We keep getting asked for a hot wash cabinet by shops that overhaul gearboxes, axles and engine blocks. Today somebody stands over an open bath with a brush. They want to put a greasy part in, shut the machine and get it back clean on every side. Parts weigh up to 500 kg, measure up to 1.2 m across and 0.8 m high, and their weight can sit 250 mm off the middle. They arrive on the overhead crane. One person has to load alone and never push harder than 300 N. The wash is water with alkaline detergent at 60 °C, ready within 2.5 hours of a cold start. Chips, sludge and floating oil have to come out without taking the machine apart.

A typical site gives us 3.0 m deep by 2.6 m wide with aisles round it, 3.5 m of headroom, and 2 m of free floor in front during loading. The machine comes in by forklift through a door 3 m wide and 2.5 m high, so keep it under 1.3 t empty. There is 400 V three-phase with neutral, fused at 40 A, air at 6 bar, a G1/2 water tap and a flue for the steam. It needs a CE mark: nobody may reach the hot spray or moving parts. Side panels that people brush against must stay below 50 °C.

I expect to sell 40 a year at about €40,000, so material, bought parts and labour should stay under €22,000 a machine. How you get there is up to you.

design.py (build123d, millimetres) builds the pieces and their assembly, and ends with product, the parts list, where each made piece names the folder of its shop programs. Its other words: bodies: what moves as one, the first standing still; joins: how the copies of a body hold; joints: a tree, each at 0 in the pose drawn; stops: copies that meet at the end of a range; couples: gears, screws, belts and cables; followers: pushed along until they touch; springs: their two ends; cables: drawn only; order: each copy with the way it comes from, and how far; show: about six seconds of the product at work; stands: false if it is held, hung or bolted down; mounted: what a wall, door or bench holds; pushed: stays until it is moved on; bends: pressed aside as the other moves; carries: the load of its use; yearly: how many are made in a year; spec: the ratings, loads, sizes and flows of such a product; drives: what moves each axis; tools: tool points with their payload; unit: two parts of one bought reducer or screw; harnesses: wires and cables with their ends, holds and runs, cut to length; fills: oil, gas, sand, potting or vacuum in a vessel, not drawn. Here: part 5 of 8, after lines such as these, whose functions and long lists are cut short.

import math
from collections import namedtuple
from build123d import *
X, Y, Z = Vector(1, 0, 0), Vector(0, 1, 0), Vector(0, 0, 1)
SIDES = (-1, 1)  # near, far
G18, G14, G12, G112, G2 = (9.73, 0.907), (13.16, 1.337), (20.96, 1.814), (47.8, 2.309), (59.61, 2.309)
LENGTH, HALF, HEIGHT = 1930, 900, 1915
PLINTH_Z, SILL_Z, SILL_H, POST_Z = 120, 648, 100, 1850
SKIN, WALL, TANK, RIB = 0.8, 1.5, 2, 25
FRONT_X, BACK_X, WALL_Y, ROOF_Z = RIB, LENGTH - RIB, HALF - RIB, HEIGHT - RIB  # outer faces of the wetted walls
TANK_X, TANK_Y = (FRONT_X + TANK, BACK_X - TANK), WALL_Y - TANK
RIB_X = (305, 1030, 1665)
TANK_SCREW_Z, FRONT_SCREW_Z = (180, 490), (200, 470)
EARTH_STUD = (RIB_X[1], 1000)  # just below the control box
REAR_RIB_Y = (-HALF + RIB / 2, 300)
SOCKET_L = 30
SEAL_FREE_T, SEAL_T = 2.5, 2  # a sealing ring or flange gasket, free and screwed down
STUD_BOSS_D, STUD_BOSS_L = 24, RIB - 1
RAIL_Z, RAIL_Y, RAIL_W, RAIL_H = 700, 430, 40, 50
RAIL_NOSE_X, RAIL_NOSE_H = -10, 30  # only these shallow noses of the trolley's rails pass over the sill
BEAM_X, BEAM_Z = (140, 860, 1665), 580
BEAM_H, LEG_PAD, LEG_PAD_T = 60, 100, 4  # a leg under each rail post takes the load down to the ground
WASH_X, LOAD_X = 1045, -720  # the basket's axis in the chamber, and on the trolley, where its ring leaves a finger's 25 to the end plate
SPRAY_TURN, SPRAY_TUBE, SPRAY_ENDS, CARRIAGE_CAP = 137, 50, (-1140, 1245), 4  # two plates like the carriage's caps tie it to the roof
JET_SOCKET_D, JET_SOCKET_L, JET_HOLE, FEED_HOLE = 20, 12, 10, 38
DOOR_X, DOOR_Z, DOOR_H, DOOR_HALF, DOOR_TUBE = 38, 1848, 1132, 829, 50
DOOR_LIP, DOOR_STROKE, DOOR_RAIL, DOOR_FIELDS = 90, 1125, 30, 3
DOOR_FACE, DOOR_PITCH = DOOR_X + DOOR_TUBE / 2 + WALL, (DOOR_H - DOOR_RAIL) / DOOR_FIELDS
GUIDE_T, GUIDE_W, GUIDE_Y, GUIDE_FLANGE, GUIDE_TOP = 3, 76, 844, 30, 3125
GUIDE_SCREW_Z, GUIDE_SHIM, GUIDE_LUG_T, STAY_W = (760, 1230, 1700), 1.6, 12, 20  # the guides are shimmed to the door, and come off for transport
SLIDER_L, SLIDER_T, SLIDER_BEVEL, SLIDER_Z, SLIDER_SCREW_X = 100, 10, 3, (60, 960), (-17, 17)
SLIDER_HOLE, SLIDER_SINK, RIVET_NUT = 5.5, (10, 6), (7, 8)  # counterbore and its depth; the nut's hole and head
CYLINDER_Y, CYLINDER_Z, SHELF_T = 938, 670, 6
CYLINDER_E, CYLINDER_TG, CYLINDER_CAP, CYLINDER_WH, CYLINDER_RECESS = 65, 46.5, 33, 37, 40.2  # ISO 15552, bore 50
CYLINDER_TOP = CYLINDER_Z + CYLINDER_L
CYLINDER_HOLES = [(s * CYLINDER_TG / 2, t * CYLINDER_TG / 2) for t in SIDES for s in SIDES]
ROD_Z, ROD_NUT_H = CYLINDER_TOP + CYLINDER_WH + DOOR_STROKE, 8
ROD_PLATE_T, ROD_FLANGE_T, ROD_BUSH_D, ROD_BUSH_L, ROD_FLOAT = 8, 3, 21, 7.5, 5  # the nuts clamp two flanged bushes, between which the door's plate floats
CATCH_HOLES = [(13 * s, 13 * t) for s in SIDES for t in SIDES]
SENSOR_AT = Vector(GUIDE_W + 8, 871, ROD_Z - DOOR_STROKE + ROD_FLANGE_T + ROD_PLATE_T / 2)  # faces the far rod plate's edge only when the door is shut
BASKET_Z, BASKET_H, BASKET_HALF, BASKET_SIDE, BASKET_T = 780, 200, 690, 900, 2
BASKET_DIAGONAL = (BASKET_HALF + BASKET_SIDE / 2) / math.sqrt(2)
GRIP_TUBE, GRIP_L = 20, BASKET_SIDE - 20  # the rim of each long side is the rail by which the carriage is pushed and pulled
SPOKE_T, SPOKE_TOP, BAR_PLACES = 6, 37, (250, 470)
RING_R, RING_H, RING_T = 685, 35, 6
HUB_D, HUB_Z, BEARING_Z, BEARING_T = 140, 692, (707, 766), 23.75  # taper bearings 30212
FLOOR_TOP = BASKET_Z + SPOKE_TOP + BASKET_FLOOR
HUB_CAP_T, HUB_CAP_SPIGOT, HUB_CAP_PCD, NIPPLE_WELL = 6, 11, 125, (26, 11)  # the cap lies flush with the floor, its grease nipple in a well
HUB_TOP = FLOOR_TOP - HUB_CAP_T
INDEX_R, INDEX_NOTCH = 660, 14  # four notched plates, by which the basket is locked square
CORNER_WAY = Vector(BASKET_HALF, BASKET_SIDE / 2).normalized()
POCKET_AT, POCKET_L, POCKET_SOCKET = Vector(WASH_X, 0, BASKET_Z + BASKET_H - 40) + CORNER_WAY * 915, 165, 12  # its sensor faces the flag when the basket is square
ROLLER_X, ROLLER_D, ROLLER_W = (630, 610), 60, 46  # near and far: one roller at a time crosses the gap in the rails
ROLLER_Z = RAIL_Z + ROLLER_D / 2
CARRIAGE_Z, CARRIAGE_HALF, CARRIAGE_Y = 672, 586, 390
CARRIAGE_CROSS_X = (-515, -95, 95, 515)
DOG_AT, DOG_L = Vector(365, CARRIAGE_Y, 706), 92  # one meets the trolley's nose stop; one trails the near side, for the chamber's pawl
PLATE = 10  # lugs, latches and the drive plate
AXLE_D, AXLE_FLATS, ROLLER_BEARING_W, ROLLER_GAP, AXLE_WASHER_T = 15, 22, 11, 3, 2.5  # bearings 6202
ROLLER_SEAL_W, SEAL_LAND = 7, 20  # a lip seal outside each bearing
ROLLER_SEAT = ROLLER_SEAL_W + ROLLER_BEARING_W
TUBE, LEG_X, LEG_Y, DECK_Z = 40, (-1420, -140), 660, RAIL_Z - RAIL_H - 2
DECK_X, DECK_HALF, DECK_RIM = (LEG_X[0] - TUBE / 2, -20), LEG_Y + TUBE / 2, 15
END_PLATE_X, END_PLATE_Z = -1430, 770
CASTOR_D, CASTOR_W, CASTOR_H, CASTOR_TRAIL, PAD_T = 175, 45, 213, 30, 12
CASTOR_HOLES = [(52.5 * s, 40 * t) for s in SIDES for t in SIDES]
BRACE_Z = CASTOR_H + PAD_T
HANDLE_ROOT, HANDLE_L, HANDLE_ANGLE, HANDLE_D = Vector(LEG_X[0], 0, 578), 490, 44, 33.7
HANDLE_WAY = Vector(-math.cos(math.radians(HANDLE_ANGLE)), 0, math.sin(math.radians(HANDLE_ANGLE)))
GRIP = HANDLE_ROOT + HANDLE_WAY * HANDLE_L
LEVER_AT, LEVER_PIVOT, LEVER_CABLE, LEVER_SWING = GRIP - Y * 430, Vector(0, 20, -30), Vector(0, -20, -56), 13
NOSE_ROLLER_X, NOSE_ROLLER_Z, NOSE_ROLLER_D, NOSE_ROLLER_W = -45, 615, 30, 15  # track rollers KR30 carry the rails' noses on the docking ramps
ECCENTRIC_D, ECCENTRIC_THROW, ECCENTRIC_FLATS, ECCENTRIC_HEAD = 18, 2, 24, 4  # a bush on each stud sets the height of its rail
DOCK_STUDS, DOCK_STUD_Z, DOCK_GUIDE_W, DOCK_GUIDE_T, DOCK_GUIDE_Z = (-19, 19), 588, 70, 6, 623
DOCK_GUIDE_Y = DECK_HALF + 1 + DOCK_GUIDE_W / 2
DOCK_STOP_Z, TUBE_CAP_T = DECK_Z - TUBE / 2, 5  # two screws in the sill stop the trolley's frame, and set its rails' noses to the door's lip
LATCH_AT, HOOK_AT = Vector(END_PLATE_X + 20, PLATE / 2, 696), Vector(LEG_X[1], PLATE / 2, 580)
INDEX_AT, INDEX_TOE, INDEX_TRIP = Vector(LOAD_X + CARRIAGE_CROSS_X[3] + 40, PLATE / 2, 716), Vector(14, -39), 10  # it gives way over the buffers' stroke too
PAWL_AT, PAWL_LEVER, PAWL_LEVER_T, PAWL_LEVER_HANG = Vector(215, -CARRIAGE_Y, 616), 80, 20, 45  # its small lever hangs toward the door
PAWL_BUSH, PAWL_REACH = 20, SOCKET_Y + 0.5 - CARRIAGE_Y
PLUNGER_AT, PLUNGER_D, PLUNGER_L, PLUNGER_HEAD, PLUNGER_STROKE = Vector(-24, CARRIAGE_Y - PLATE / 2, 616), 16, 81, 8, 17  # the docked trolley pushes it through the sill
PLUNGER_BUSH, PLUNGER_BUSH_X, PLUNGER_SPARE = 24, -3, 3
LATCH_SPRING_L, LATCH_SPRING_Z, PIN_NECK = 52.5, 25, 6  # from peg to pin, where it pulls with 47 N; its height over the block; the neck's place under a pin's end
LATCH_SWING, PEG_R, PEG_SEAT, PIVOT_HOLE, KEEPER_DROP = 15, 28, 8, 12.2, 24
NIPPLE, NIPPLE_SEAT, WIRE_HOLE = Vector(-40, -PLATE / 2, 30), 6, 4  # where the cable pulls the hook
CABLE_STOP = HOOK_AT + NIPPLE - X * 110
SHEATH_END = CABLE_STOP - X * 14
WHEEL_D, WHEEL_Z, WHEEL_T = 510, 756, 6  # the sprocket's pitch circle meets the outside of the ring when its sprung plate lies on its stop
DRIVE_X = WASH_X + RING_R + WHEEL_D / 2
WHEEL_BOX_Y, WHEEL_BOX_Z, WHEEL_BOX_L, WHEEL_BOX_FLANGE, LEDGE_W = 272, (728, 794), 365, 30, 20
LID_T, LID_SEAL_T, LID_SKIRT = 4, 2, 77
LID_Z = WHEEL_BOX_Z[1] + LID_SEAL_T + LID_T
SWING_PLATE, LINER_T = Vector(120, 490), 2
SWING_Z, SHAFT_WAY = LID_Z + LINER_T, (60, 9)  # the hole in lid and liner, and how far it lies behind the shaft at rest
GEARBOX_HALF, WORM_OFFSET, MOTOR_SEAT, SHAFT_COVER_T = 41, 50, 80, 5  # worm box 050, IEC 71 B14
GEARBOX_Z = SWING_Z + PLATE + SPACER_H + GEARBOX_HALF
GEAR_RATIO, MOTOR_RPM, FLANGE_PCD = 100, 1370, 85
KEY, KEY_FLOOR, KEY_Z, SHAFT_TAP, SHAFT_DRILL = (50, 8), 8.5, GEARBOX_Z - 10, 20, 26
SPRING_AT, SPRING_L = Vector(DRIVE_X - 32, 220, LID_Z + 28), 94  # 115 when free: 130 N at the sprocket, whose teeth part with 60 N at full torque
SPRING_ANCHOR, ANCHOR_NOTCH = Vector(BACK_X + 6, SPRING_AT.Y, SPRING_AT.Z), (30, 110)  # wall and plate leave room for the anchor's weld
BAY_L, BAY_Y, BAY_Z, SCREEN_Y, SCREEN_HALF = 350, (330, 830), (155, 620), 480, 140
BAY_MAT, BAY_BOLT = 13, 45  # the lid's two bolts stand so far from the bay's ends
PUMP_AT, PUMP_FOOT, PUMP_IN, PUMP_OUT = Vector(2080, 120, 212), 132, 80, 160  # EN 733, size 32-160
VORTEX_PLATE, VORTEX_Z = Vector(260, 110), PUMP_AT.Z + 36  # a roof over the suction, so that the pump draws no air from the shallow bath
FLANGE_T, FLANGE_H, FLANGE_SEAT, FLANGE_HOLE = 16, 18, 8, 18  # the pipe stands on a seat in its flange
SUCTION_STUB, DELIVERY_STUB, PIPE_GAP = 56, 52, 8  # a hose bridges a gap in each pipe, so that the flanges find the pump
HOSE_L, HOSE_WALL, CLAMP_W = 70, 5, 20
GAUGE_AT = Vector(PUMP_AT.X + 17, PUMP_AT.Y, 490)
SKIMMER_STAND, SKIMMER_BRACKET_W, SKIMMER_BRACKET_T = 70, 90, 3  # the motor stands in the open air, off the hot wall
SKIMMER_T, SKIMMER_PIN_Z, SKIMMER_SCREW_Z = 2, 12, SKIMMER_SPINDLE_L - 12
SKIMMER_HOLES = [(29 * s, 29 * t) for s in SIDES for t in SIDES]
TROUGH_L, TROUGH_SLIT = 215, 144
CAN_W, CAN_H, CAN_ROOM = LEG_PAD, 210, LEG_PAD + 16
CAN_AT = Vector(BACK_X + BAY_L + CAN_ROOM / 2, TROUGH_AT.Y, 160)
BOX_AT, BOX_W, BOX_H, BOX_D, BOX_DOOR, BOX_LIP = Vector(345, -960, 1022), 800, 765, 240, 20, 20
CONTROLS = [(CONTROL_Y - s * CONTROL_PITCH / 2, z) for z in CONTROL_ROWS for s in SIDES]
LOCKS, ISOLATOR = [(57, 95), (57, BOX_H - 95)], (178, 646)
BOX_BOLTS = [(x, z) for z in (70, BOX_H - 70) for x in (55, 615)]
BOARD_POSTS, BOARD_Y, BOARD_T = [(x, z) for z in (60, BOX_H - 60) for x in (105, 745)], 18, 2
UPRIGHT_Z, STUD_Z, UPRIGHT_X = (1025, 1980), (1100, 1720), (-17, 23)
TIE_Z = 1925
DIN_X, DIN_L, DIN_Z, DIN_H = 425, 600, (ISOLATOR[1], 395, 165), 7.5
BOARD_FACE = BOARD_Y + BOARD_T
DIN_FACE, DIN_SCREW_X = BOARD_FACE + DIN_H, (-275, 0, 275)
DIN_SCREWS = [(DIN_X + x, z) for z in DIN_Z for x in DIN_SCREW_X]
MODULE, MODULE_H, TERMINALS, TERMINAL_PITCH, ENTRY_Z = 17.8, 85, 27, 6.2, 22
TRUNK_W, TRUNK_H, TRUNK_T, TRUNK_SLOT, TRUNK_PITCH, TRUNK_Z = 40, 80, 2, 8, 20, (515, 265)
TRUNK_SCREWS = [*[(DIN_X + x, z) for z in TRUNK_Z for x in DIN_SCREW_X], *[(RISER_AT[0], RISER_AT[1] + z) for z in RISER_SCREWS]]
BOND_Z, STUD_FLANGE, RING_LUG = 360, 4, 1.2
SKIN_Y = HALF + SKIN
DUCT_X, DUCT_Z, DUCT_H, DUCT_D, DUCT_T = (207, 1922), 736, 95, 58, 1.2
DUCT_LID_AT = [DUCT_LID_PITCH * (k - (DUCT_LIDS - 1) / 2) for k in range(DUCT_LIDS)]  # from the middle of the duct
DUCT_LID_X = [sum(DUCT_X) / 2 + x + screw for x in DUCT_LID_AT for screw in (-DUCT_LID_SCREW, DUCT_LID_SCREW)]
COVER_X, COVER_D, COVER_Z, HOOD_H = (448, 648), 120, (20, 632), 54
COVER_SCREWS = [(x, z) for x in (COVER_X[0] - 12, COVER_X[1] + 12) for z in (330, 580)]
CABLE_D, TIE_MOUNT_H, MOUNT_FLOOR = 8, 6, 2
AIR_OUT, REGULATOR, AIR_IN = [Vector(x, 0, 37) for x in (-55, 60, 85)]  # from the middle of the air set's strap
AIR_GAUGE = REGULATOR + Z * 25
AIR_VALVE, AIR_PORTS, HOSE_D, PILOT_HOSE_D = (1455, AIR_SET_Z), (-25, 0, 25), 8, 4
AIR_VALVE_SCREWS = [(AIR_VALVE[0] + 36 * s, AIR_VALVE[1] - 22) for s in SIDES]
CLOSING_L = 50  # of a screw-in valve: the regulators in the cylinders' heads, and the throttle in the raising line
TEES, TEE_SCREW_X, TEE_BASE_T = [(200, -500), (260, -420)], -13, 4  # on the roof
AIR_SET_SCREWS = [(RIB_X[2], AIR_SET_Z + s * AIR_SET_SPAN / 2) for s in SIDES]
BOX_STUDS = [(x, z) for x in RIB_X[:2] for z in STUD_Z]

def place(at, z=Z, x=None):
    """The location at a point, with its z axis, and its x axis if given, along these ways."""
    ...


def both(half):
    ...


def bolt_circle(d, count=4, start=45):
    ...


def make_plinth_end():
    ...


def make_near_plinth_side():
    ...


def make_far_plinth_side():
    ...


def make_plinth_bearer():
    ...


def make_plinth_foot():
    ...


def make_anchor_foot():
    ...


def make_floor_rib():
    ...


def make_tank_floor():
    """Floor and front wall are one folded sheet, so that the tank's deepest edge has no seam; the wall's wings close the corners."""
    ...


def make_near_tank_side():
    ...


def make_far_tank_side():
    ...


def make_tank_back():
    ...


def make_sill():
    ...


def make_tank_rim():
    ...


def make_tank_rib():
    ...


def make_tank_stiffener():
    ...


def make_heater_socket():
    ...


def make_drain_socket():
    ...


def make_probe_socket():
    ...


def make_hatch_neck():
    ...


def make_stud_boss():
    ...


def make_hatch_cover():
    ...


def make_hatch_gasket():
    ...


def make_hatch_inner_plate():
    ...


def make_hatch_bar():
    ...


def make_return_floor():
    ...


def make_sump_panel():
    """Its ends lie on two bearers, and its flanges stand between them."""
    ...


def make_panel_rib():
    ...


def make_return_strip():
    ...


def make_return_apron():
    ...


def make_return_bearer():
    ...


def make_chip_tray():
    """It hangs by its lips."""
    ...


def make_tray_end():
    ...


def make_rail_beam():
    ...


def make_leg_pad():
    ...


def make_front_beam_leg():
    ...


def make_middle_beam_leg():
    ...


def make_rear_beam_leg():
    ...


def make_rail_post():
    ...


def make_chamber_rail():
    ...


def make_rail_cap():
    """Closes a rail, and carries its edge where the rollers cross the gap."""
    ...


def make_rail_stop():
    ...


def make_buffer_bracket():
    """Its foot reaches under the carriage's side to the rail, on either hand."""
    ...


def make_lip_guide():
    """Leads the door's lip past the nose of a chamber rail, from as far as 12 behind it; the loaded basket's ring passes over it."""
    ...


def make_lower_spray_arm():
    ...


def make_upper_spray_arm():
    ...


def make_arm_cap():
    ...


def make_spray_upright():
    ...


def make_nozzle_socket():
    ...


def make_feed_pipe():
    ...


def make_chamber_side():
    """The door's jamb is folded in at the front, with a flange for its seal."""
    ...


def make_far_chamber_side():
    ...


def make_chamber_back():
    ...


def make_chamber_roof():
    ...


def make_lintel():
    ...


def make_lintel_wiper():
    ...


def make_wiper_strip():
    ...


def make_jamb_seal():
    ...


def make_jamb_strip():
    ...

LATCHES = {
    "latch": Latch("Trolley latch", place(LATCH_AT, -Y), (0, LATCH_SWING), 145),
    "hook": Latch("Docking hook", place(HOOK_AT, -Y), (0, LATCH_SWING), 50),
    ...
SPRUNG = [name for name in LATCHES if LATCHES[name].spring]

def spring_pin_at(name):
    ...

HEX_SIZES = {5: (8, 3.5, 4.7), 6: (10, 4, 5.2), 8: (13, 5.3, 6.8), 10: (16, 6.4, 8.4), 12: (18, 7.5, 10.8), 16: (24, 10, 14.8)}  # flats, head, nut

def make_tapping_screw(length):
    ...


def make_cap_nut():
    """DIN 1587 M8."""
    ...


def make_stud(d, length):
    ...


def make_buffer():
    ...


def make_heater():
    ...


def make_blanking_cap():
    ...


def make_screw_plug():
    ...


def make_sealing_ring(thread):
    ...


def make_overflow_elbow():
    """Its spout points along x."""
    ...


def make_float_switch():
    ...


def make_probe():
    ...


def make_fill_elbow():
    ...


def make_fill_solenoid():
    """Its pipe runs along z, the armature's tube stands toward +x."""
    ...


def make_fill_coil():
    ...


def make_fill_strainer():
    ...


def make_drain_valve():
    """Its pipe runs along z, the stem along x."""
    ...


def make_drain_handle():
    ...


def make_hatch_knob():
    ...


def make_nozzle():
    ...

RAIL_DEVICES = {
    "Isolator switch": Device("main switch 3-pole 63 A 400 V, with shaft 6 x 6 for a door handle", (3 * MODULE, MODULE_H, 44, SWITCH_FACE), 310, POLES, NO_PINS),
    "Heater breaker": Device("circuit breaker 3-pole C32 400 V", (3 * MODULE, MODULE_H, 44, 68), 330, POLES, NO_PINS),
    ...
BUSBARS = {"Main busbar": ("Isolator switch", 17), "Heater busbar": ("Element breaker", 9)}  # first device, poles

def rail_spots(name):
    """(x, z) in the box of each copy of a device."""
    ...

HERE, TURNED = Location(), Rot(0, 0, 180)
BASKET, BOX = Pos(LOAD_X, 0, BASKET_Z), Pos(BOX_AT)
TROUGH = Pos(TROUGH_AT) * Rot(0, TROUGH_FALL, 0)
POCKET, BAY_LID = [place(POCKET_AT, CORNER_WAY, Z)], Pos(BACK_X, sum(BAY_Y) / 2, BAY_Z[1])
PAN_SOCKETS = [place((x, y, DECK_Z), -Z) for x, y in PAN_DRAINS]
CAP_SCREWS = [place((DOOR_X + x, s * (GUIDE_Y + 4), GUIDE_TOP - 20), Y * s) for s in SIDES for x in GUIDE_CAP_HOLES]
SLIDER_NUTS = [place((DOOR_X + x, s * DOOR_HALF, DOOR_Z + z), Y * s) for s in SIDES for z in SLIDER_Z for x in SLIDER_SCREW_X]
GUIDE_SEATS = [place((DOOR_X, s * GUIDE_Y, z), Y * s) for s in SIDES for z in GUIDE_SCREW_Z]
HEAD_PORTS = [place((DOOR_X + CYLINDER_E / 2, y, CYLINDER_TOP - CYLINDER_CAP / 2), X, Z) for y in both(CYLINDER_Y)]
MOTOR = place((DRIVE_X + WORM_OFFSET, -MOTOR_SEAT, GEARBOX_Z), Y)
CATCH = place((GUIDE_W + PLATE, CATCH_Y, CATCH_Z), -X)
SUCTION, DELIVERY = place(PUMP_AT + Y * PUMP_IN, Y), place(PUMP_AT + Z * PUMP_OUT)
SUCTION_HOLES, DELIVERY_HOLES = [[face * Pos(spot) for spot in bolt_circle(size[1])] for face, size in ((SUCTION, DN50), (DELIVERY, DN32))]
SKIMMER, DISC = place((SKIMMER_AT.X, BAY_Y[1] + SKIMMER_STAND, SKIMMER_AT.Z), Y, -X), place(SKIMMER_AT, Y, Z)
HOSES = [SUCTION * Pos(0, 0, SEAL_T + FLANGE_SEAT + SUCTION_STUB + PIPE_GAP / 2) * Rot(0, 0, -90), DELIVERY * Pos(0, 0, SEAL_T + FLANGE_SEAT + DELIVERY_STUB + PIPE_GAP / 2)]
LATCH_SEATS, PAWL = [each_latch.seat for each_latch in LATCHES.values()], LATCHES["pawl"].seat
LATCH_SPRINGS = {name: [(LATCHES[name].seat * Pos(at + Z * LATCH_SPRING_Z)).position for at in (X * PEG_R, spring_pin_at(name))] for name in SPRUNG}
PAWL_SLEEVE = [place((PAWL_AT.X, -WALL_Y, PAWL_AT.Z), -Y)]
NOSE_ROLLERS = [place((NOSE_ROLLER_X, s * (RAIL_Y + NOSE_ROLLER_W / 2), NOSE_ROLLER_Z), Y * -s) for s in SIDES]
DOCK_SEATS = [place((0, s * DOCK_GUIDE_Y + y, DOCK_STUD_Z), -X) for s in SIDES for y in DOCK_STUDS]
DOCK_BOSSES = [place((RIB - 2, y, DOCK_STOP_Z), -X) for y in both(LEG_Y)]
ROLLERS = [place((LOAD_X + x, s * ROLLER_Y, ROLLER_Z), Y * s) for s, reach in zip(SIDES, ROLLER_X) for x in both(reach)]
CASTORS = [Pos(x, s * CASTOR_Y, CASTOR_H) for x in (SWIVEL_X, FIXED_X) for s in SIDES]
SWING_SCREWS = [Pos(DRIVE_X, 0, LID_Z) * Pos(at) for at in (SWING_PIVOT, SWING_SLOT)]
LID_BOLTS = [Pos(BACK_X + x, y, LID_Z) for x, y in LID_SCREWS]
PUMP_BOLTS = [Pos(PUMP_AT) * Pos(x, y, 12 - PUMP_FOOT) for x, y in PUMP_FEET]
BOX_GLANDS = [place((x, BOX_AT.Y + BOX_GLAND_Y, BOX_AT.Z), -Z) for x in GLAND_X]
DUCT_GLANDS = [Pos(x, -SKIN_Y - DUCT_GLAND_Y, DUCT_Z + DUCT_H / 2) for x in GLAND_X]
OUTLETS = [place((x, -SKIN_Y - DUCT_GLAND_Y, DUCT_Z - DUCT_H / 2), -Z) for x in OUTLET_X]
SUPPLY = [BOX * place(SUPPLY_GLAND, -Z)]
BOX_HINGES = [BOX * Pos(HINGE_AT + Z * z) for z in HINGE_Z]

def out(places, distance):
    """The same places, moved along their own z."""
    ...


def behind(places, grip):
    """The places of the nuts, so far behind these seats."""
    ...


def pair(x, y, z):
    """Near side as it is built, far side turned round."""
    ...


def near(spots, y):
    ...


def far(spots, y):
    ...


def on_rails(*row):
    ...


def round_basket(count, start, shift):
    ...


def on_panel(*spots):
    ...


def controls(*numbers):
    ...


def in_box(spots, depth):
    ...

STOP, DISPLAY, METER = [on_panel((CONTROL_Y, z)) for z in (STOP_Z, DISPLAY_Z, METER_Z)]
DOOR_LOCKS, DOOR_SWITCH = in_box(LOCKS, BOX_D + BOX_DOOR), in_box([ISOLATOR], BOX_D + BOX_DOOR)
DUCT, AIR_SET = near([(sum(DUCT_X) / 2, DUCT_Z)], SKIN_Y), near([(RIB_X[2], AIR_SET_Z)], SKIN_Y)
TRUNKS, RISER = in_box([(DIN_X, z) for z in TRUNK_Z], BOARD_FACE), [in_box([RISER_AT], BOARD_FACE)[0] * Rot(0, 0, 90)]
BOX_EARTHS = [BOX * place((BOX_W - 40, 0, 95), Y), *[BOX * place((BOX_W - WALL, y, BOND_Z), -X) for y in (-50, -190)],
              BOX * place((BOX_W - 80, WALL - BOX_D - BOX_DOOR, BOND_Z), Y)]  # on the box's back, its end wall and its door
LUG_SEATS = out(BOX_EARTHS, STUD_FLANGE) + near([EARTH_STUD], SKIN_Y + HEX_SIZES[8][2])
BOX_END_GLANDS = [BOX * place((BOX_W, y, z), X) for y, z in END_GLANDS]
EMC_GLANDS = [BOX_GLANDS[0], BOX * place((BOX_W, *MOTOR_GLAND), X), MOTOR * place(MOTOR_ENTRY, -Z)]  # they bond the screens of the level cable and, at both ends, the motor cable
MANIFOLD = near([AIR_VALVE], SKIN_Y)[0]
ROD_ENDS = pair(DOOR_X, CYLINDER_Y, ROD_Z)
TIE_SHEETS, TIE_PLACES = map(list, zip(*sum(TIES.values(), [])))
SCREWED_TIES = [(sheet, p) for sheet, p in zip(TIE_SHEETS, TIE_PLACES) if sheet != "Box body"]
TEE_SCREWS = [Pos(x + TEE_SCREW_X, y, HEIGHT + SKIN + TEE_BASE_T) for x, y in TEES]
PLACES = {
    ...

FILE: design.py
    "Rear panel screw": [place((LENGTH + SKIN, y, z), X) for y in REAR_RIB_Y for z in FRONT_SCREW_Z],
    "Earth stud": far([EARTH_STUD], -HALF),
    # Door, guides and cylinders
    "Near post": [Pos(0, -HALF, SILL_Z)],
    "Far post": [place((0, HALF, POST_Z), -Z)],
    "Post floor": [Pos(0, y, SILL_Z) for y in both((TANK_Y + GUIDE_Y) / 2)],
    "Door guide": pair(DOOR_X, GUIDE_Y, SILL_Z),
    "Guide stay": pair(GUIDE_W + STAY_W / 2, GUIDE_Y - RIB / 2, SILL_Z),
    "Guide lug": [Pos(0, y, z) for y in both(GUIDE_Y + GUIDE_SHIM + GUIDE_LUG_T / 2) for z in GUIDE_SCREW_Z],
    "Guide shim": GUIDE_SEATS,
    "Guide screw": behind(GUIDE_SEATS, GUIDE_T),
    "Guide cap": [place((DOOR_X, s * GUIDE_Y, GUIDE_TOP - 20), Y * s) for s in SIDES],
    "Guide cap screw": CAP_SCREWS,
    "Guide cap nut": behind(CAP_SCREWS, 4 + GUIDE_T),
    "Cylinder shelf": [Pos(DOOR_X, y, SILL_Z) for y in both(CYLINDER_Y)],
    "Shelf gusset": [place((FRONT_X + TANK / 2, s * HALF, SILL_Z), Z, Y * s) for s in SIDES],
    "Cylinder foot": pair(DOOR_X, CYLINDER_Y, SILL_Z + SHELF_T),
    "Near head bracket": [Pos(DOOR_X, -CYLINDER_Y, CYLINDER_TOP)],
    "Far head bracket": [Pos(DOOR_X, CYLINDER_Y, CYLINDER_TOP)],

    "Cylinder barrel": [Pos(DOOR_X, y, CYLINDER_TOP) for y in both(CYLINDER_Y)],
    "Cylinder rod": [Pos(DOOR_X, y, ROD_Z) for y in both(CYLINDER_Y)],
    "Foot screw": [place((DOOR_X + x, s * CYLINDER_Y + y, SILL_Z), -Z) for s in SIDES for x, y in CYLINDER_HOLES],
    "Head screw": [Pos(DOOR_X + x, s * (CYLINDER_Y - y), CYLINDER_TOP + 4) for s in SIDES for x, y in CYLINDER_HOLES[2:]],
    "Closing regulator": HEAD_PORTS,
    "Throttle": out(HEAD_PORTS, CLOSING_L),
    "Check valve": [place((DOOR_X + CYLINDER_E / 2, y, CYLINDER_Z + CYLINDER_CAP / 2), X, Z) for y in both(CYLINDER_Y)],
    "Catch plate": [CATCH],
    "Catch cylinder": [CATCH],
    "Catch pin": [CATCH],
    "Catch screw": [CATCH * Pos(x, y, PLATE) for x, y in CATCH_HOLES],
    "Sensor bracket": [place(SENSOR_AT, X)],
    "Door sensor": [place(SENSOR_AT, X)],
    "Sensor nut": [place(SENSOR_AT, X), *behind([place(SENSOR_AT, X)], 4)],
    "Near door stile": [Pos(DOOR_X, DOOR_TUBE / 2 - DOOR_HALF, DOOR_Z)],
    "Far door stile": [Pos(DOOR_X, DOOR_HALF - DOOR_TUBE / 2, DOOR_Z) * TURNED],
    "Door rail": [place((DOOR_X, DOOR_TUBE - DOOR_HALF, DOOR_Z + DOOR_RAIL / 2 + k * DOOR_PITCH), Y) for k in range(DOOR_FIELDS + 1)],
    "Outer door skin": [Pos(DOOR_X - DOOR_TUBE / 2, 0, DOOR_Z)],
    "Inner door skin": [Pos(DOOR_X + DOOR_TUBE / 2, 0, DOOR_Z)],
    "Door mat": [Pos(DOOR_X + DOOR_TUBE / 2, 0, DOOR_Z + k * DOOR_PITCH) for k in range(DOOR_FIELDS)],
    "Door lip": [Pos(DOOR_FACE, 0, DOOR_Z)],
    "Rivet nut": SLIDER_NUTS,
    "Door slider": [p * Pos(0, 0, z) for p in pair(DOOR_X, DOOR_HALF, DOOR_Z) for z in SLIDER_Z],
    "Slider screw": out(SLIDER_NUTS, SLIDER_T - SLIDER_SINK[1]),
    "Lifting arm": pair(DOOR_X, -DOOR_HALF, DOOR_Z + DOOR_H)[::-1],
    "Rod plate": out(ROD_ENDS, ROD_FLANGE_T),
    "Rod bush": ROD_ENDS + behind(ROD_ENDS, -2 * ROD_BUSH_L),
    "Rod nut": out(ROD_ENDS, 2 * ROD_BUSH_L) + out(ROD_ENDS, 2 * ROD_BUSH_L + ROD_NUT_H),
    # Basket and carriage
    "Long basket side": round_basket(4, 90, Pos(0, -BASKET_HALF)),
    "Short basket side": round_basket(4, 135, Pos(0, -BASKET_DIAGONAL)),
    "Basket corner": [p * Pos(BASKET_HALF, s * BASKET_SIDE / 2) * Rot(0, 0, s * 22.5) for p in round_basket(4, 0, HERE) for s in SIDES],
    "Basket grip": round_basket(4, 0, place((BASKET_HALF - BASKET_T - GRIP_TUBE / 2, -GRIP_L / 2, BASKET_H - BASKET_T - GRIP_TUBE / 2), Y)),
    "Sensor flag": [place((LOAD_X + BASKET_HALF, BASKET_SIDE / 2, POCKET_AT.Z), Z, CORNER_WAY)],
    "Basket floor": out([BASKET], SPOKE_TOP),
    "Short spoke": round_basket(4, 0, HERE),
    "Long spoke": round_basket(4, 45, HERE),
    "Inner cross bar": round_basket(8, 22.5, Pos(BAR_PLACES[0], 0, SPOKE_TOP)),
    "Outer cross bar": round_basket(8, 22.5, Pos(BAR_PLACES[1], 0, SPOKE_TOP)),
    "Drive ring": out([BASKET * Rot(0, 0, 90)], -RING_H),
    "Index plate": round_basket(4, 0, Pos(INDEX_R, 0)),
    "Basket hub": [Pos(LOAD_X, 0, HUB_Z)],
    "Hub cap": [Pos(LOAD_X, 0, HUB_TOP)],
    "Hub cap screw": [Pos(LOAD_X + x, y, FLOOR_TOP) for x, y in bolt_circle(HUB_CAP_PCD)],
    "Grease nipple": [Pos(LOAD_X, 0, FLOOR_TOP - NIPPLE_WELL[1])],
    "Hub seal": [Pos(LOAD_X, 0, HUB_Z + 1)],
    **dict.fromkeys(("Hub bearing cup", "Hub bearing cone"), [place((LOAD_X, 0, BEARING_Z[0] + BEARING_T), -Z), Pos(LOAD_X, 0, BEARING_Z[1])]),
    "Spindle": [Pos(LOAD_X, 0, CARRIAGE_Z)],
    "Spindle plate": [Pos(LOAD_X, 0, CARRIAGE_Z)],
    "Spindle nut": [Pos(LOAD_X, 0, BEARING_Z[1] + BEARING_T)],
    "Carriage side": [place((LOAD_X - CARRIAGE_HALF, y, CARRIAGE_Z + 30), X) for y in both(CARRIAGE_Y - 20)],
    "Carriage cap": [place((LOAD_X + s * CARRIAGE_HALF, y, CARRIAGE_Z + 30), X * s) for y in both(CARRIAGE_Y - 20) for s in SIDES],
    "Carriage cross tube": [place((LOAD_X + x, 40 - CARRIAGE_Y, CARRIAGE_Z + 30), Y) for x in CARRIAGE_CROSS_X],
    "Carriage dog": [Pos(DOG_AT + X * LOAD_X), place((LOAD_X - CARRIAGE_HALF - CARRIAGE_CAP, -CARRIAGE_Y, CARRIAGE_Z), Z, Y)],
    "Roller lug": [place((LOAD_X + s * reach, y, ROLLER_Z), Z, X * s) for y, reach in zip(both(CARRIAGE_Y + PLATE / 2), ROLLER_X) for s in SIDES],
    "Roller": ROLLERS,
    "Roller axle": ROLLERS,
    "Roller spacer": out(ROLLERS, -ROLLER_GAP),
    "Roller sleeve": out(ROLLERS, ROLLER_SEAT),
    "Roller seal": [p * end for p in ROLLERS for end in (HERE, place(Z * ROLLER_W, -Z))],
    "Axle washer": behind(ROLLERS, ROLLER_GAP + PLATE),
    "Axle nut": behind(ROLLERS, ROLLER_GAP + PLATE + AXLE_WASHER_T),
    **dict.fromkeys(("Roller inner ring", "Roller outer ring"), [p * Pos(0, 0, z) for p in ROLLERS for z in (ROLLER_SEAL_W, ROLLER_W - ROLLER_SEAT)]),
    # Latches
    "Keeper": [Pos(LOAD_X + CARRIAGE_CROSS_X[0] - 20, 0, LATCH_AT.Z - KEEPER_DROP), Pos(0, 0, HOOK_AT.Z - KEEPER_DROP)],
    "Latch block": LATCH_SEATS[:-1],
    "Latch screw": LATCH_SEATS[:-1],
    "Pivot shim": out(LATCH_SEATS[:-1], 0.1 + PLATE),
    "Stop peg": [p * Pos(PEG_R, 0, LATCH_SPRING_Z + PIN_NECK - 45) for p in LATCH_SEATS],
    "Spring pin": [LATCHES[name].seat * Pos(spring_pin_at(name) + Z * (LATCH_SPRING_Z + PIN_NECK - 30)) for name in SPRUNG],
    "Latch spring": [place(peg, (pin - peg).normalized(), Y.cross(pin - peg)) for peg, pin in LATCH_SPRINGS.values()],
    **{piece: out([seat], 0.1) for piece, seat, *_ in LATCHES.values()},
    "Index toe": [LATCHES["index"].seat * place(INDEX_TOE + Z * PLATE, -Z)],
    "Index striker": [Pos(BEAM_X[2], PLATE + 4, BEAM_Z)],
    "Plunger": [place(PLUNGER_AT, X)],
    "Plunger bush": [place((PLUNGER_BUSH_X, PLUNGER_AT.Y, PLUNGER_AT.Z), X)],
    "Plunger dog": [place((PLUNGER_AT.X, PLUNGER_AT.Y, DECK_Z), -Z, -X)],
    "Pawl block": [PAWL],
    "Pawl shaft": out([PAWL], 0.1),
    "Pawl sleeve": PAWL_SLEEVE,
    "Pawl bush": out([PAWL], -20) + PAWL_SLEEVE,
    "Pawl seal": out(PAWL_SLEEVE, SOCKET_L - 8),
    "Pawl lever": out([PAWL], 0.1 - PAWL_REACH - PAWL_LEVER_T),
    "Pawl pin": [PAWL * place((0, -15, 0.1 - PAWL_REACH - PAWL_LEVER_T / 2), Y)],
    "Cable stop": [Pos(CABLE_STOP)],
    "Cable adjuster": [place(SHEATH_END + X, -X)],
    "Adjuster nut": [place(CABLE_STOP, -X)],
    "Cable nipple": [LATCHES["hook"].seat * Pos(NIPPLE.X, NIPPLE.Z, 0.1)],
    "Lever clamp": [Pos(LEVER_AT)],
    "Lever blade": [Pos(LEVER_AT)],
    # Trolley
    "Trolley leg": [Pos(x, y, BRACE_Z) for y in both(LEG_Y) for x in LEG_X],
    "Trolley brace": [place((LEG_X[0] + TUBE / 2, y, BRACE_Z + TUBE / 2), X) for y in both(LEG_Y)],
    "Trolley side": [place((DECK_X[0] + TUBE_CAP_T, y, DECK_Z - TUBE / 2), X) for y in both(LEG_Y)],
    "Trolley cross tube": [place((x, TUBE / 2 - LEG_Y, z), Y) for z, row in ((BRACE_Z + TUBE / 2, LEG_X), (DECK_Z - TUBE / 2, (*LEG_X, sum(LEG_X) / 2))) for x in row],
    "Tube cap": [place((x - TUBE_CAP_T * s, y, DECK_Z - TUBE / 2), X * s) for y in both(LEG_Y) for s, x in zip(SIDES, DECK_X)],
    "Drip pan": [Pos(sum(DECK_X) / 2, 0, DECK_Z)],
    "Pan socket": PAN_SOCKETS,
    "Pan plug": out(PAN_SOCKETS, SOCKET_L),
    "Trolley rail": on_rails(END_PLATE_X),
    "Rail nose": [place((RAIL_NOSE_X, y, RAIL_Z - RAIL_NOSE_H / 2), X) for y in both(RAIL_Y)],
    "End plate": [Pos(END_PLATE_X, 0, RAIL_Z - RAIL_H)],
    "Handle arm": [place(HANDLE_ROOT + Y * y, Y, HANDLE_WAY) for y in both(DECK_HALF + PLATE / 2)],
    "Handle bar": [place(GRIP - Y * DECK_HALF, Y)],
    "Docking guide": [Pos(0, y, DOCK_STUD_Z) for y in both(DOCK_GUIDE_Y)],
    "Docking stud": behind(DOCK_SEATS, 0),
    "Docking washer": out(DOCK_SEATS, DOCK_GUIDE_T),
    "Docking nut": out(DOCK_SEATS, DOCK_GUIDE_T + GUIDE_SHIM),
    "Docking boss": DOCK_BOSSES,
    "Docking lock nut": out(DOCK_BOSSES, STUD_BOSS_L),
    "Docking screw": [place((DECK_X[1] + HEX_SIZES[10][1], y, DOCK_STOP_Z), -X) for y in both(LEG_Y)],
    "Docking ramp": [Pos(0, y) for y in both(RAIL_Y)],
    "Nose lug": [Pos(NOSE_ROLLER_X - ECCENTRIC_THROW, y, NOSE_ROLLER_Z) for y in both(RAIL_Y + (NOSE_ROLLER_W + PLATE) / 2)],
    "Nose eccentric": behind([p * Pos(-ECCENTRIC_THROW, 0) for p in NOSE_ROLLERS], PLATE),
    "Nose roller stud": NOSE_ROLLERS,
    "Nose roller": NOSE_ROLLERS,
    "Nose roller nut": behind(NOSE_ROLLERS, PLATE + ECCENTRIC_HEAD),
    "Castor pad": CASTORS,
    "Swivel castor plate": CASTORS[:2],
    "Swivel castor fork": CASTORS[:2],
    "Fixed castor fork": CASTORS[2:],
    "Swivel castor wheel": [p * place((-CASTOR_TRAIL, 0, CASTOR_D / 2 - CASTOR_H), Y) for p in CASTORS[:2]],
    "Fixed castor wheel": [p * place((0, 0, CASTOR_D / 2 - CASTOR_H), Y) for p in CASTORS[2:]],
    "Castor washer": behind([p * Pos(spot) for p in CASTORS for spot in CASTOR_HOLES], 4),
    "Castor bolt": behind([p * Pos(spot) for p in CASTORS for spot in CASTOR_HOLES], 6),
    # Basket drive
    "Wheel box": [Pos(BACK_X, 0, WHEEL_BOX_Z[0])],
    "Wheel box gusset": [Pos(BACK_X, y, WHEEL_BOX_Z[0]) for y in both(WHEEL_BOX_Y - 10)],
    "Wheel box ledge": [Pos(BACK_X, 0, WHEEL_BOX_Z[1])],
    "Wheel box seal": [Pos(BACK_X, 0, WHEEL_BOX_Z[1])],
    "Drive lid": [Pos(BACK_X, 0, LID_Z)],
    "Lid gasket": [Pos(BACK_X + WHEEL_BOX_L + LID_T, 0, LID_Z)],
    "Lid bolt": LID_BOLTS,
    "Lid nut": behind(LID_BOLTS, LID_T + LID_SEAL_T + TANK),
    "Slide liner": [Pos(DRIVE_X, 0, LID_Z)],
    "Drive plate": [Pos(DRIVE_X, 0, SWING_Z)],
    "Swing screw": SWING_SCREWS,
    "Swing washer": out(SWING_SCREWS, LINER_T + PLATE),
    "Swing shim": out(SWING_SCREWS, LINER_T + PLATE + AXLE_WASHER_T),
    "Swing nut": behind(SWING_SCREWS, LID_T),
    "Spring seat": [place(SPRING_AT - X * PLATE, X)],
    "Spring anchor": [place(SPRING_ANCHOR, X)],
    "Anchor lock nut": [place(SPRING_ANCHOR + X * PLATE, X)],
    "Drive spring": [place(SPRING_AT, X)],
    "Spring bolt washer": [place(SPRING_AT + X * SPRING_L, X)],
    "Spring bolt": [place(SPRING_AT + X * (SPRING_L + 2), X)],
    "Gearbox spacer": [Pos(DRIVE_X, 0, SWING_Z + PLATE)],
    "Shaft seal": [Pos(DRIVE_X, 0, SWING_Z + PLATE)],
    "Gearbox screw": [place((DRIVE_X + x, y, SWING_Z), -Z) for x, y in bolt_circle(FLANGE_PCD)],
    "Gearbox housing": [Pos(DRIVE_X, 0, GEARBOX_Z)],
    "Gearbox output": [Pos(DRIVE_X, 0, GEARBOX_Z)],
    "Gearbox worm": [MOTOR],
    "Drive motor": [MOTOR],
    "Drive motor shaft": [MOTOR],
    "Motor bolt": [MOTOR * Pos(x, y, 8) for x, y in bolt_circle(FLANGE_PCD)],
    "Drive shaft": [Pos(DRIVE_X, 0, WHEEL_Z)],
    "Shaft key": [place((DRIVE_X + KEY_FLOOR, 0, KEY_Z), X, Z)],
    "Shaft washer": [Pos(DRIVE_X, 0, GEARBOX_Z + 46)],
    "Shaft bolt": [Pos(DRIVE_X, 0, GEARBOX_Z + 50)],
    "Shaft cover": [Pos(DRIVE_X, 0, GEARBOX_Z + GEARBOX_HALF)],
    "Shaft cover screw": [Pos(DRIVE_X + x, y, GEARBOX_Z + GEARBOX_HALF + SHAFT_COVER_T) for x, y in bolt_circle(FLANGE_PCD, 2)],
    "Drive sprocket": [Pos(DRIVE_X, 0, WHEEL_Z)],
    "Sensor pocket": POCKET,
    "Sensor socket": behind(POCKET, 0),
    "Sensor seal": behind(POCKET, POCKET_SOCKET),
    "Basket sensor": out(POCKET, -POCKET_SOCKET - SEAL_T),
    # Service bay, pump and skimmer
    "Bay wall": [Pos(BACK_X, 0)],
    "Bay floor": [Pos(BACK_X, sum(BAY_Y) / 2, BAY_Z[0])],
    "Bay lid": [BAY_LID],
    "Bay lug": [BAY_LID, BAY_LID * Pos(BAY_L - TANK, 0) * TURNED],
    "Bay lid bolt": [BAY_LID * Pos(x, 0, WALL) for x in (BAY_BOLT, BAY_L - TANK - BAY_BOLT)],
    "Bay lid mat": out([BAY_LID], WALL),
    "Near bay mat": [Pos(BACK_X, BAY_Y[0] - BAY_MAT)],
    "Far bay mat": [Pos(BACK_X, BAY_Y[1])],
    "End bay mat": [Pos(BACK_X + BAY_L, 0)],
    "Lid handle": [Pos(BACK_X + BAY_L / 2, sum(BAY_Y) / 2, BAY_Z[1] + WALL)],
    "Suction screen": [Pos(PUMP_AT.X, SCREEN_Y, BAY_Z[0])],
    "Screen guide": [Pos(PUMP_AT.X + s * (SCREEN_HALF + 3), SCREEN_Y + 3, BAY_Z[0]) * Rot(0, 0, 45 - 45 * s) for s in SIDES],
    "Vortex plate": [Pos(PUMP_AT.X, BAY_Y[0] + TANK, VORTEX_Z)],
    "Pump base": [Pos(PUMP_AT - Z * PUMP_FOOT)],
    "Pump": [Pos(PUMP_AT)],
    "Pump impeller": [place(PUMP_AT - Y * 10, Y)],
    "Pump bolt": PUMP_BOLTS,
    "Pump nut": behind(PUMP_BOLTS, 16),
    "Suction gasket": [SUCTION],
    "Suction flange": out([SUCTION], SEAL_T),
    "Suction pipe": [SUCTION * Pos(0, 0, SEAL_T + FLANGE_SEAT + z) for z in (0, SUCTION_STUB + PIPE_GAP)],
    "Suction hose": out(HOSES[:1], -HOSE_L / 2),
    "Suction clamp": [HOSES[0] * Pos(0, 0, z) for z in both(CLAMP_W)],
    "Suction bolt": out(SUCTION_HOLES, SEAL_T + FLANGE_H),
    "Suction nut": behind(SUCTION_HOLES, FLANGE_T),
    "Delivery gasket": [DELIVERY],
    "Delivery flange": out([DELIVERY], SEAL_T),
    "Delivery pipe": out([DELIVERY], SEAL_T + FLANGE_SEAT),
    "Delivery stub": out([DELIVERY], SEAL_T + FLANGE_SEAT),
    "Delivery hose": out(HOSES[1:], -HOSE_L / 2),
    "Delivery clamp": [HOSES[1] * Pos(0, 0, z) for z in both(CLAMP_W)],
    "Delivery bolt": out(DELIVERY_HOLES, SEAL_T + FLANGE_H),
    "Delivery nut": behind(DELIVERY_HOLES, FLANGE_T),
    "Gauge socket": [place(GAUGE_AT, X)],
    "Pump gauge": [place(GAUGE_AT + X * JET_SOCKET_L, X)],
    "Skimmer motor": [SKIMMER],
    "Skimmer shaft": [place(SKIMMER.position, Y, Z)],
    "Skimmer bracket": [SKIMMER],
    **dict.fromkeys(("Skimmer sleeve", "Skimmer bush"), out([SKIMMER], -SKIMMER_STAND)),
    "Skimmer seal": out([SKIMMER], SOCKET_L - 8 - SKIMMER_STAND),
    "Skimmer spindle": [DISC],
    "Skimmer pin": [DISC * place((0, -15, SKIMMER_PIN_Z), Y)],
    "Skimmer screw": behind([SKIMMER * Pos(spot) for spot in SKIMMER_HOLES], SKIMMER_BRACKET_T),
    "Skimmer disc": [DISC],
    "Skimmer hub": out([DISC], SKIMMER_T),
    "Skimmer set screw": [DISC * place((10, 0, SKIMMER_SCREW_Z), X)],
    "Oil trough": [TROUGH],
    "Oil wiper": [TROUGH * p for p in pair(TROUGH_SLIT / 2, 0, WALL)],
    "Can shelf": [Pos(CAN_AT)],
    "Can base": [Pos(CAN_AT)],
    "Oil can": [Pos(CAN_AT + Z * LEG_PAD_T)],
    "Can handle": [place(CAN_AT + Vector(CAN_W / 2, 0, CAN_H - 85), X, Y)],
    # Control box
    "Box upright": [Pos(x, -SKIN_Y) for x in RIB_X[:2]],
    "Upright stud": far(BOX_STUDS, -HALF),
    "Upright nut": near(BOX_STUDS, SKIN_Y + 3),
    "Upright tie": [place((RIB_X[0] + UPRIGHT_X[1], (BOX_AT.Y - SKIN_Y) / 2, TIE_Z), X)],
    "Box carrier": [BOX * Pos(0, 0, z) for _, z in BOX_BOLTS[::2]],
    "Box body": [BOX],
    "Box top": out([BOX], BOX_H),
    "Box bottom": [BOX],
    "Box bolt": in_box(BOX_BOLTS, WALL),
    "Box door": [BOX * place((BOX_W / 2, -BOX_D - BOX_DOOR, BOX_H / 2), Y)],
    "Box seal": in_box([(BOX_W / 2, BOX_H / 2)], BOX_D + BOX_DOOR - WALL),
    "Hinge pin leaf": BOX_HINGES,
    "Hinge eye leaf": BOX_HINGES,
    "Lock body": DOOR_LOCKS,
    "Lock insert": DOOR_LOCKS,
    "Lock cam": DOOR_LOCKS,
    "Lock nut": behind(DOOR_LOCKS + DOOR_SWITCH, WALL),
    "Isolator plate": DOOR_SWITCH,
    "Isolator handle": DOOR_SWITCH,
    "Legend holder": on_panel(*CONTROLS),
    "Fault lamp": controls(1),
    "Reset button": controls(2),
    "White button": controls(4, 7),
    "Black button": controls(9),
    "Selector": controls(3, 5, 6, 8),
    "Jog selector": controls(10),
    "Stop collar": STOP,
    "Stop head": STOP,
    "Lamp block": out(on_panel(CONTROLS[0]), -WALL),
    "Contact block": out(on_panel(*CONTROLS[1:-1]), -WALL),
    "Jog block": out(on_panel(CONTROLS[-1]), -WALL),
    "Stop block": out(STOP, -WALL),
    "Display": DISPLAY,
    "Display glass": DISPLAY,
    "Display clamp": out(DISPLAY, -WALL),
    "Hour meter": METER,
    "Meter clamp": out(METER, -WALL),
    "Board post": in_box(BOARD_POSTS, WALL),
    "Mounting board": [BOX * Pos(0, -BOARD_Y)],
    "Board nut": in_box(DIN_SCREWS, BOARD_FACE),
    "Board bolt": in_box(BOARD_POSTS, BOARD_FACE),
    "DIN rail": in_box([(DIN_X, z) for z in DIN_Z], BOARD_FACE),
    "DIN rail screw": in_box(DIN_SCREWS, BOARD_FACE + 1),
    "Isolator shaft": in_box([ISOLATOR], DIN_FACE),
    "Upper trunking": TRUNKS[:1],
    "Lower trunking": TRUNKS[1:],
    "Riser trunking": RISER,
    "Trunking lid": out(TRUNKS, TRUNK_H),
    "Riser lid": out(RISER, TRUNK_H),
    "Trunking screw": in_box(TRUNK_SCREWS, BOARD_FACE + TRUNK_T),
    "Box earth stud": BOX_EARTHS,
    "Earth nut": out(LUG_SEATS, RING_LUG) + near([EARTH_STUD], SKIN_Y),
    **{name: in_box(rail_spots(name), DIN_FACE) for name in RAIL_DEVICES},
    **{name: [in_box(rail_spots(first), DIN_FACE)[0] * Pos((poles - 3) * MODULE / 2, 0)] for name, (first, poles) in BUSBARS.items()},
    "Box gland": BOX_GLANDS[1:],
    "Box gland nut": behind(BOX_GLANDS[1:], WALL),
    "EMC gland": EMC_GLANDS,
    "EMC gland nut": behind(EMC_GLANDS[:2], WALL),
    "Supply gland": SUPPLY,
    "Supply gland nut": behind(SUPPLY, WALL),
    # Duct, level cover and air set
    "Cable duct": DUCT,
    "Duct end": near([(DUCT_X[0] + DUCT_T / 2, DUCT_Z), (DUCT_X[1] - DUCT_T / 2, DUCT_Z)], SKIN_Y),
    "Duct lid": [DUCT[0] * Pos(x, 0) for x in DUCT_LID_AT],
    "Duct screw": near([(x, DUCT_Z) for x in RIB_X], SKIN_Y + DUCT_T),
    "Duct lid screw": [place((x, 7 - SKIN_Y - DUCT_D, DUCT_Z - DUCT_H / 2 - DUCT_T), -Z) for x in DUCT_LID_X],
    "Duct gland": DUCT_GLANDS,
    "Duct gland nut": behind(DUCT_GLANDS, DUCT_T),
    "Outlet gland": OUTLETS,
    "Outlet gland nut": behind(OUTLETS, DUCT_T),
    "End gland": BOX_END_GLANDS,
    "End gland nut": behind(BOX_END_GLANDS, WALL),
    "Tie mount": TIE_PLACES,
    "Mount screw": out([p for _, p in SCREWED_TIES], MOUNT_FLOOR),
    "Level cover": [Pos(sum(COVER_X) / 2, -SKIN_Y)],
    "Cover hood": [place((sum(COVER_X) / 2, -SKIN_Y - COVER_D / 2, COVER_Z[1] + HOOD_H), -Z)],
    "Cover screw": near(COVER_SCREWS, SKIN_Y + DUCT_T),
    "Air set": AIR_SET,
    "Air gauge": [AIR_SET[0] * Pos(AIR_GAUGE)],
    "Air set screw": near(AIR_SET_SCREWS, SKIN_Y + 2),
    "Air valve": [MANIFOLD],
    "Air fitting": [AIR_SET[0] * place(AIR_OUT, -X), MANIFOLD * place((45, 0, 11), X), *[MANIFOLD * place((x, 35, 11), Y) for x in AIR_PORTS[::2]]],
    "Lift throttle": [MANIFOLD * place((AIR_PORTS[1], 35, 11), Y)],
    "Air tee": [Pos(x, y, HEIGHT + SKIN) for x, y in TEES],
    "Tee screw": TEE_SCREWS,
    "Air valve screw": near(AIR_VALVE_SCREWS, SKIN_Y + 22),
}

SHARED = {  # pieces that serve in several of these places
    "Tapping screw": ["Wiper screw", "Jamb screw", "Sill screw", "Fan screw", "Near cladding screw", "Far cladding screw", "Back cladding screw", "Roof cladding screw",
                      "Front panel screw", "Rear panel screw", "Trunking screw", "Duct screw", "Duct lid screw", "Cover screw", "Air set screw", "Mount screw", "Tee screw"],
    "Cap screw M5": ["Skimmer screw", "DIN rail screw"],
    "Cap screw M8": ["Head screw", "Shaft cover screw", "Shaft bolt", "Box bolt", "Board bolt"],
    "Bolt M6": ["Lid bolt", "Motor bolt", "Bay lid bolt", "Guide cap screw"],
    "Flange bolt": ["Suction bolt", "Delivery bolt"],
    "Flange nut": ["Suction nut", "Delivery nut"],
    "Nut M8": ["Docking nut", "Upright nut", "Earth nut"],
    "Lock nut M6": ["Guide cap nut", "Lid nut", "Adjuster nut"],
    "Lock nut M10": ["Swing nut", "Pump nut", "Buffer nut"],
    "Washer M8": ["Guide shim", "Docking washer", "Hatch washer"],
    "Washer M10": ["Castor washer", "Spring bolt washer"],
    "Stud M8": ["Docking stud", "Upright stud", "Earth stud", "Hatch corner stud"],
    "Slider screw": ["Slider screw", "Catch screw"],
    "Rivet nut": ["Rivet nut", "Board nut"],
    "Cable gland": ["Box gland", "Duct gland", "Outlet gland", "End gland"],
    "Gland nut": ["Box gland nut", "Duct gland nut", "Outlet gland nut", "End gland nut", "EMC gland nut"],
    "Probe socket": ["Probe socket", "Sample socket", "Pan socket", "Flush socket"],
    "Pan plug": ["Pan plug", "Flush plug"],
    "Nozzle socket": ["Nozzle socket", "Gauge socket"],
    "Lid handle": ["Lid handle", "Tray handle", "Panel handle", "Can handle"],
    "Rail stop": ["Rail stop", "Plunger dog", "Lip guide arm"],
    "Carriage cap": ["Carriage cap", "Spray pad"],
    "Wiper strip": ["Wiper strip", "Sill strip"],
    "Door post": ["Near post", "Far post"],
    "Door stile": ["Near door stile", "Far door stile"],
    "Roller spacer": ["Roller spacer", "Roller sleeve"],
    "Leg pad": ["Leg pad", "Can base"],
    "Stud boss": ["Stud boss", "Docking boss"],
    "Pump bolt": ["Pump bolt", "Docking screw"],
    "Anchor lock nut": ["Anchor lock nut", "Docking lock nut", "Hatch lock nut"],
    "Axle washer": ["Axle washer", "Swing washer"],
    "Pivot shim": ["Pivot shim", "Swing shim"],
    **{f"Pawl {part}": [f"Pawl {part}", f"Skimmer {part}"] for part in ("sleeve", "bush", "seal", "pin")},
    "Spring pin": ["Spring pin", "Index toe"],
}
PIECE_OF = {**{use: use for use in PLACES}, **{use: piece for piece, uses in SHARED.items() for use in uses}}
COPIES = {piece: [p for use in SHARED.get(piece, [piece]) for p in PLACES[use]] for piece in PIECE_OF.values()}


def each(name, piece):
    return [p * piece for p in COPIES[name]]


if __name__ == "__main__":
    assembly = Compound(children=[
        *each("Plinth end", make_plinth_end()),  # Plinth end
        *each("Near plinth side", make_near_plinth_side()),  # Near plinth side
        *each("Far plinth side", make_far_plinth_side()),  # Far plinth side
        *each("Plinth bearer", make_plinth_bearer()),  # Plinth bearer
        *each("Plinth foot", make_plinth_foot()),  # Plinth foot
        *each("Anchor foot", make_anchor_foot()),  # Anchor foot
        *each("Floor rib", make_floor_rib()),  # Floor rib
        *each("Tank floor", make_tank_floor()),  # Tank floor
        *each("Near tank side", make_near_tank_side()),  # Near tank side
        *each("Far tank side", make_far_tank_side()),  # Far tank side
        *each("Tank back", make_tank_back()),  # Tank back
        *each("Sill", make_sill()),  # Sill
        *each("Tank rim", make_tank_rim()),  # Tank rim
        *each("Tank rib", make_tank_rib()),  # Tank rib
        *each("Tank stiffener", make_tank_stiffener()),  # Tank stiffener
        *each("Heater socket", make_heater_socket()),  # Heater socket
        *each("Drain socket", make_drain_socket()),  # Drain socket
        *each("Probe socket", make_probe_socket()),  # Probe socket
        *each("Hatch neck", make_hatch_neck()),  # Hatch neck
        *each("Hatch gasket", make_hatch_gasket()),  # Hatch gasket
        *each("Hatch cover", make_hatch_cover()),  # Hatch cover
        *each("Hatch inner plate", make_hatch_inner_plate()),  # Hatch inner plate
        *each("Hatch cap nut", make_cap_nut()),  # Hatch cap nut
        *each("Hatch bar", make_hatch_bar()),  # Hatch bar
        *each("Stud boss", make_stud_boss()),  # Stud boss
        *each("Hatch stud", make_stud(10, 150)),  # Hatch stud
        *each("Sample plug", make_screw_plug()),  # Sample plug
        *each("Hatch knob", make_hatch_knob()),  # Hatch knob
        *each("Return floor", make_return_floor()),  # Return floor
        *each("Return apron", make_return_apron()),  # Return apron
        *each("Return bearer", make_return_bearer()),  # Return bearer
        *each("Return strip", make_return_strip()),  # Return strip
        *each("Sump panel", make_sump_panel()),  # Sump panel
        *each("Panel rib", make_panel_rib()),  # Panel rib
        *each("Chip tray", make_chip_tray()),  # Chip tray
        *each("Tray end", make_tray_end()),  # Tray end
        *each("Socket seal", make_sealing_ring(G2)),  # Socket seal
        *each("Cap seal", make_sealing_ring(G112)),  # Cap seal
        *each("Probe seal", make_sealing_ring(G12)),  # Probe seal
        *each("Heater", make_heater()),  # Heater
        *each("Blanking cap", make_blanking_cap()),  # Blanking cap
        *each("Float switch", make_float_switch()),  # Float switch
        *each("Temperature probe", make_probe()),  # Temperature probe
        *each("Temperature limiter", make_probe()),  # Temperature limiter
        *each("Fill elbow", make_fill_elbow()),  # Fill elbow
        *each("Fill solenoid", make_fill_solenoid()),  # Fill solenoid
        *each("Fill coil", make_fill_coil()),  # Fill coil
        *each("Fill strainer", make_fill_strainer()),  # Fill strainer
        *each("Drain valve", make_drain_valve()),  # Drain valve
        *each("Drain handle", make_drain_handle()),  # Drain handle
        *each("Overflow elbow", make_overflow_elbow()),  # Overflow elbow
        *each("Rail beam", make_rail_beam()),  # Rail beam
        *each("Leg pad", make_leg_pad()),  # Leg pad
        *each("Front beam leg", make_front_beam_leg()),  # Front beam leg
        *each("Middle beam leg", make_middle_beam_leg()),  # Middle beam leg
        *each("Rear beam leg", make_rear_beam_leg()),  # Rear beam leg
        *each("Rail post", make_rail_post()),  # Rail post
        *each("Chamber rail", make_chamber_rail()),  # Chamber rail
        *each("Rail cap", make_rail_cap()),  # Rail cap
        *each("Rail stop", make_rail_stop()),  # Rail stop
        *each("Buffer bracket", make_buffer_bracket()),  # Buffer bracket
        *each("Buffer", make_buffer()),  # Buffer
        *each("Lip guide", make_lip_guide()),  # Lip guide
        *each("Lower spray arm", make_lower_spray_arm()),  # Lower spray arm
        *each("Upper spray arm", make_upper_spray_arm()),  # Upper spray arm
        *each("Arm cap", make_arm_cap()),  # Arm cap
        *each("Spray upright", make_spray_upright()),  # Spray upright
        *each("Nozzle socket", make_nozzle_socket()),  # Nozzle socket
        *each("Nozzle", make_nozzle()),  # Nozzle
        *each("Feed pipe", make_feed_pipe()),  # Feed pipe
        *each("Chamber side", make_chamber_side()),  # Chamber side
        *each("Far chamber side", make_far_chamber_side()),  # Far chamber side
        *each("Chamber back", make_chamber_back()),  # Chamber back
        *each("Chamber roof", make_chamber_roof()),  # Chamber roof
        *each("Lintel", make_lintel()),  # Lintel
        *each("Lintel wiper", make_lintel_wiper()),  # Lintel wiper
        *each("Wiper strip", make_wiper_strip()),  # Wiper strip
        *each("Tapping screw", make_tapping_screw(13)),  # Tapping screw
        *each("Jamb seal", make_jamb_seal()),  # Jamb seal
        *each("Jamb strip", make_jamb_strip()),  # Jamb strip
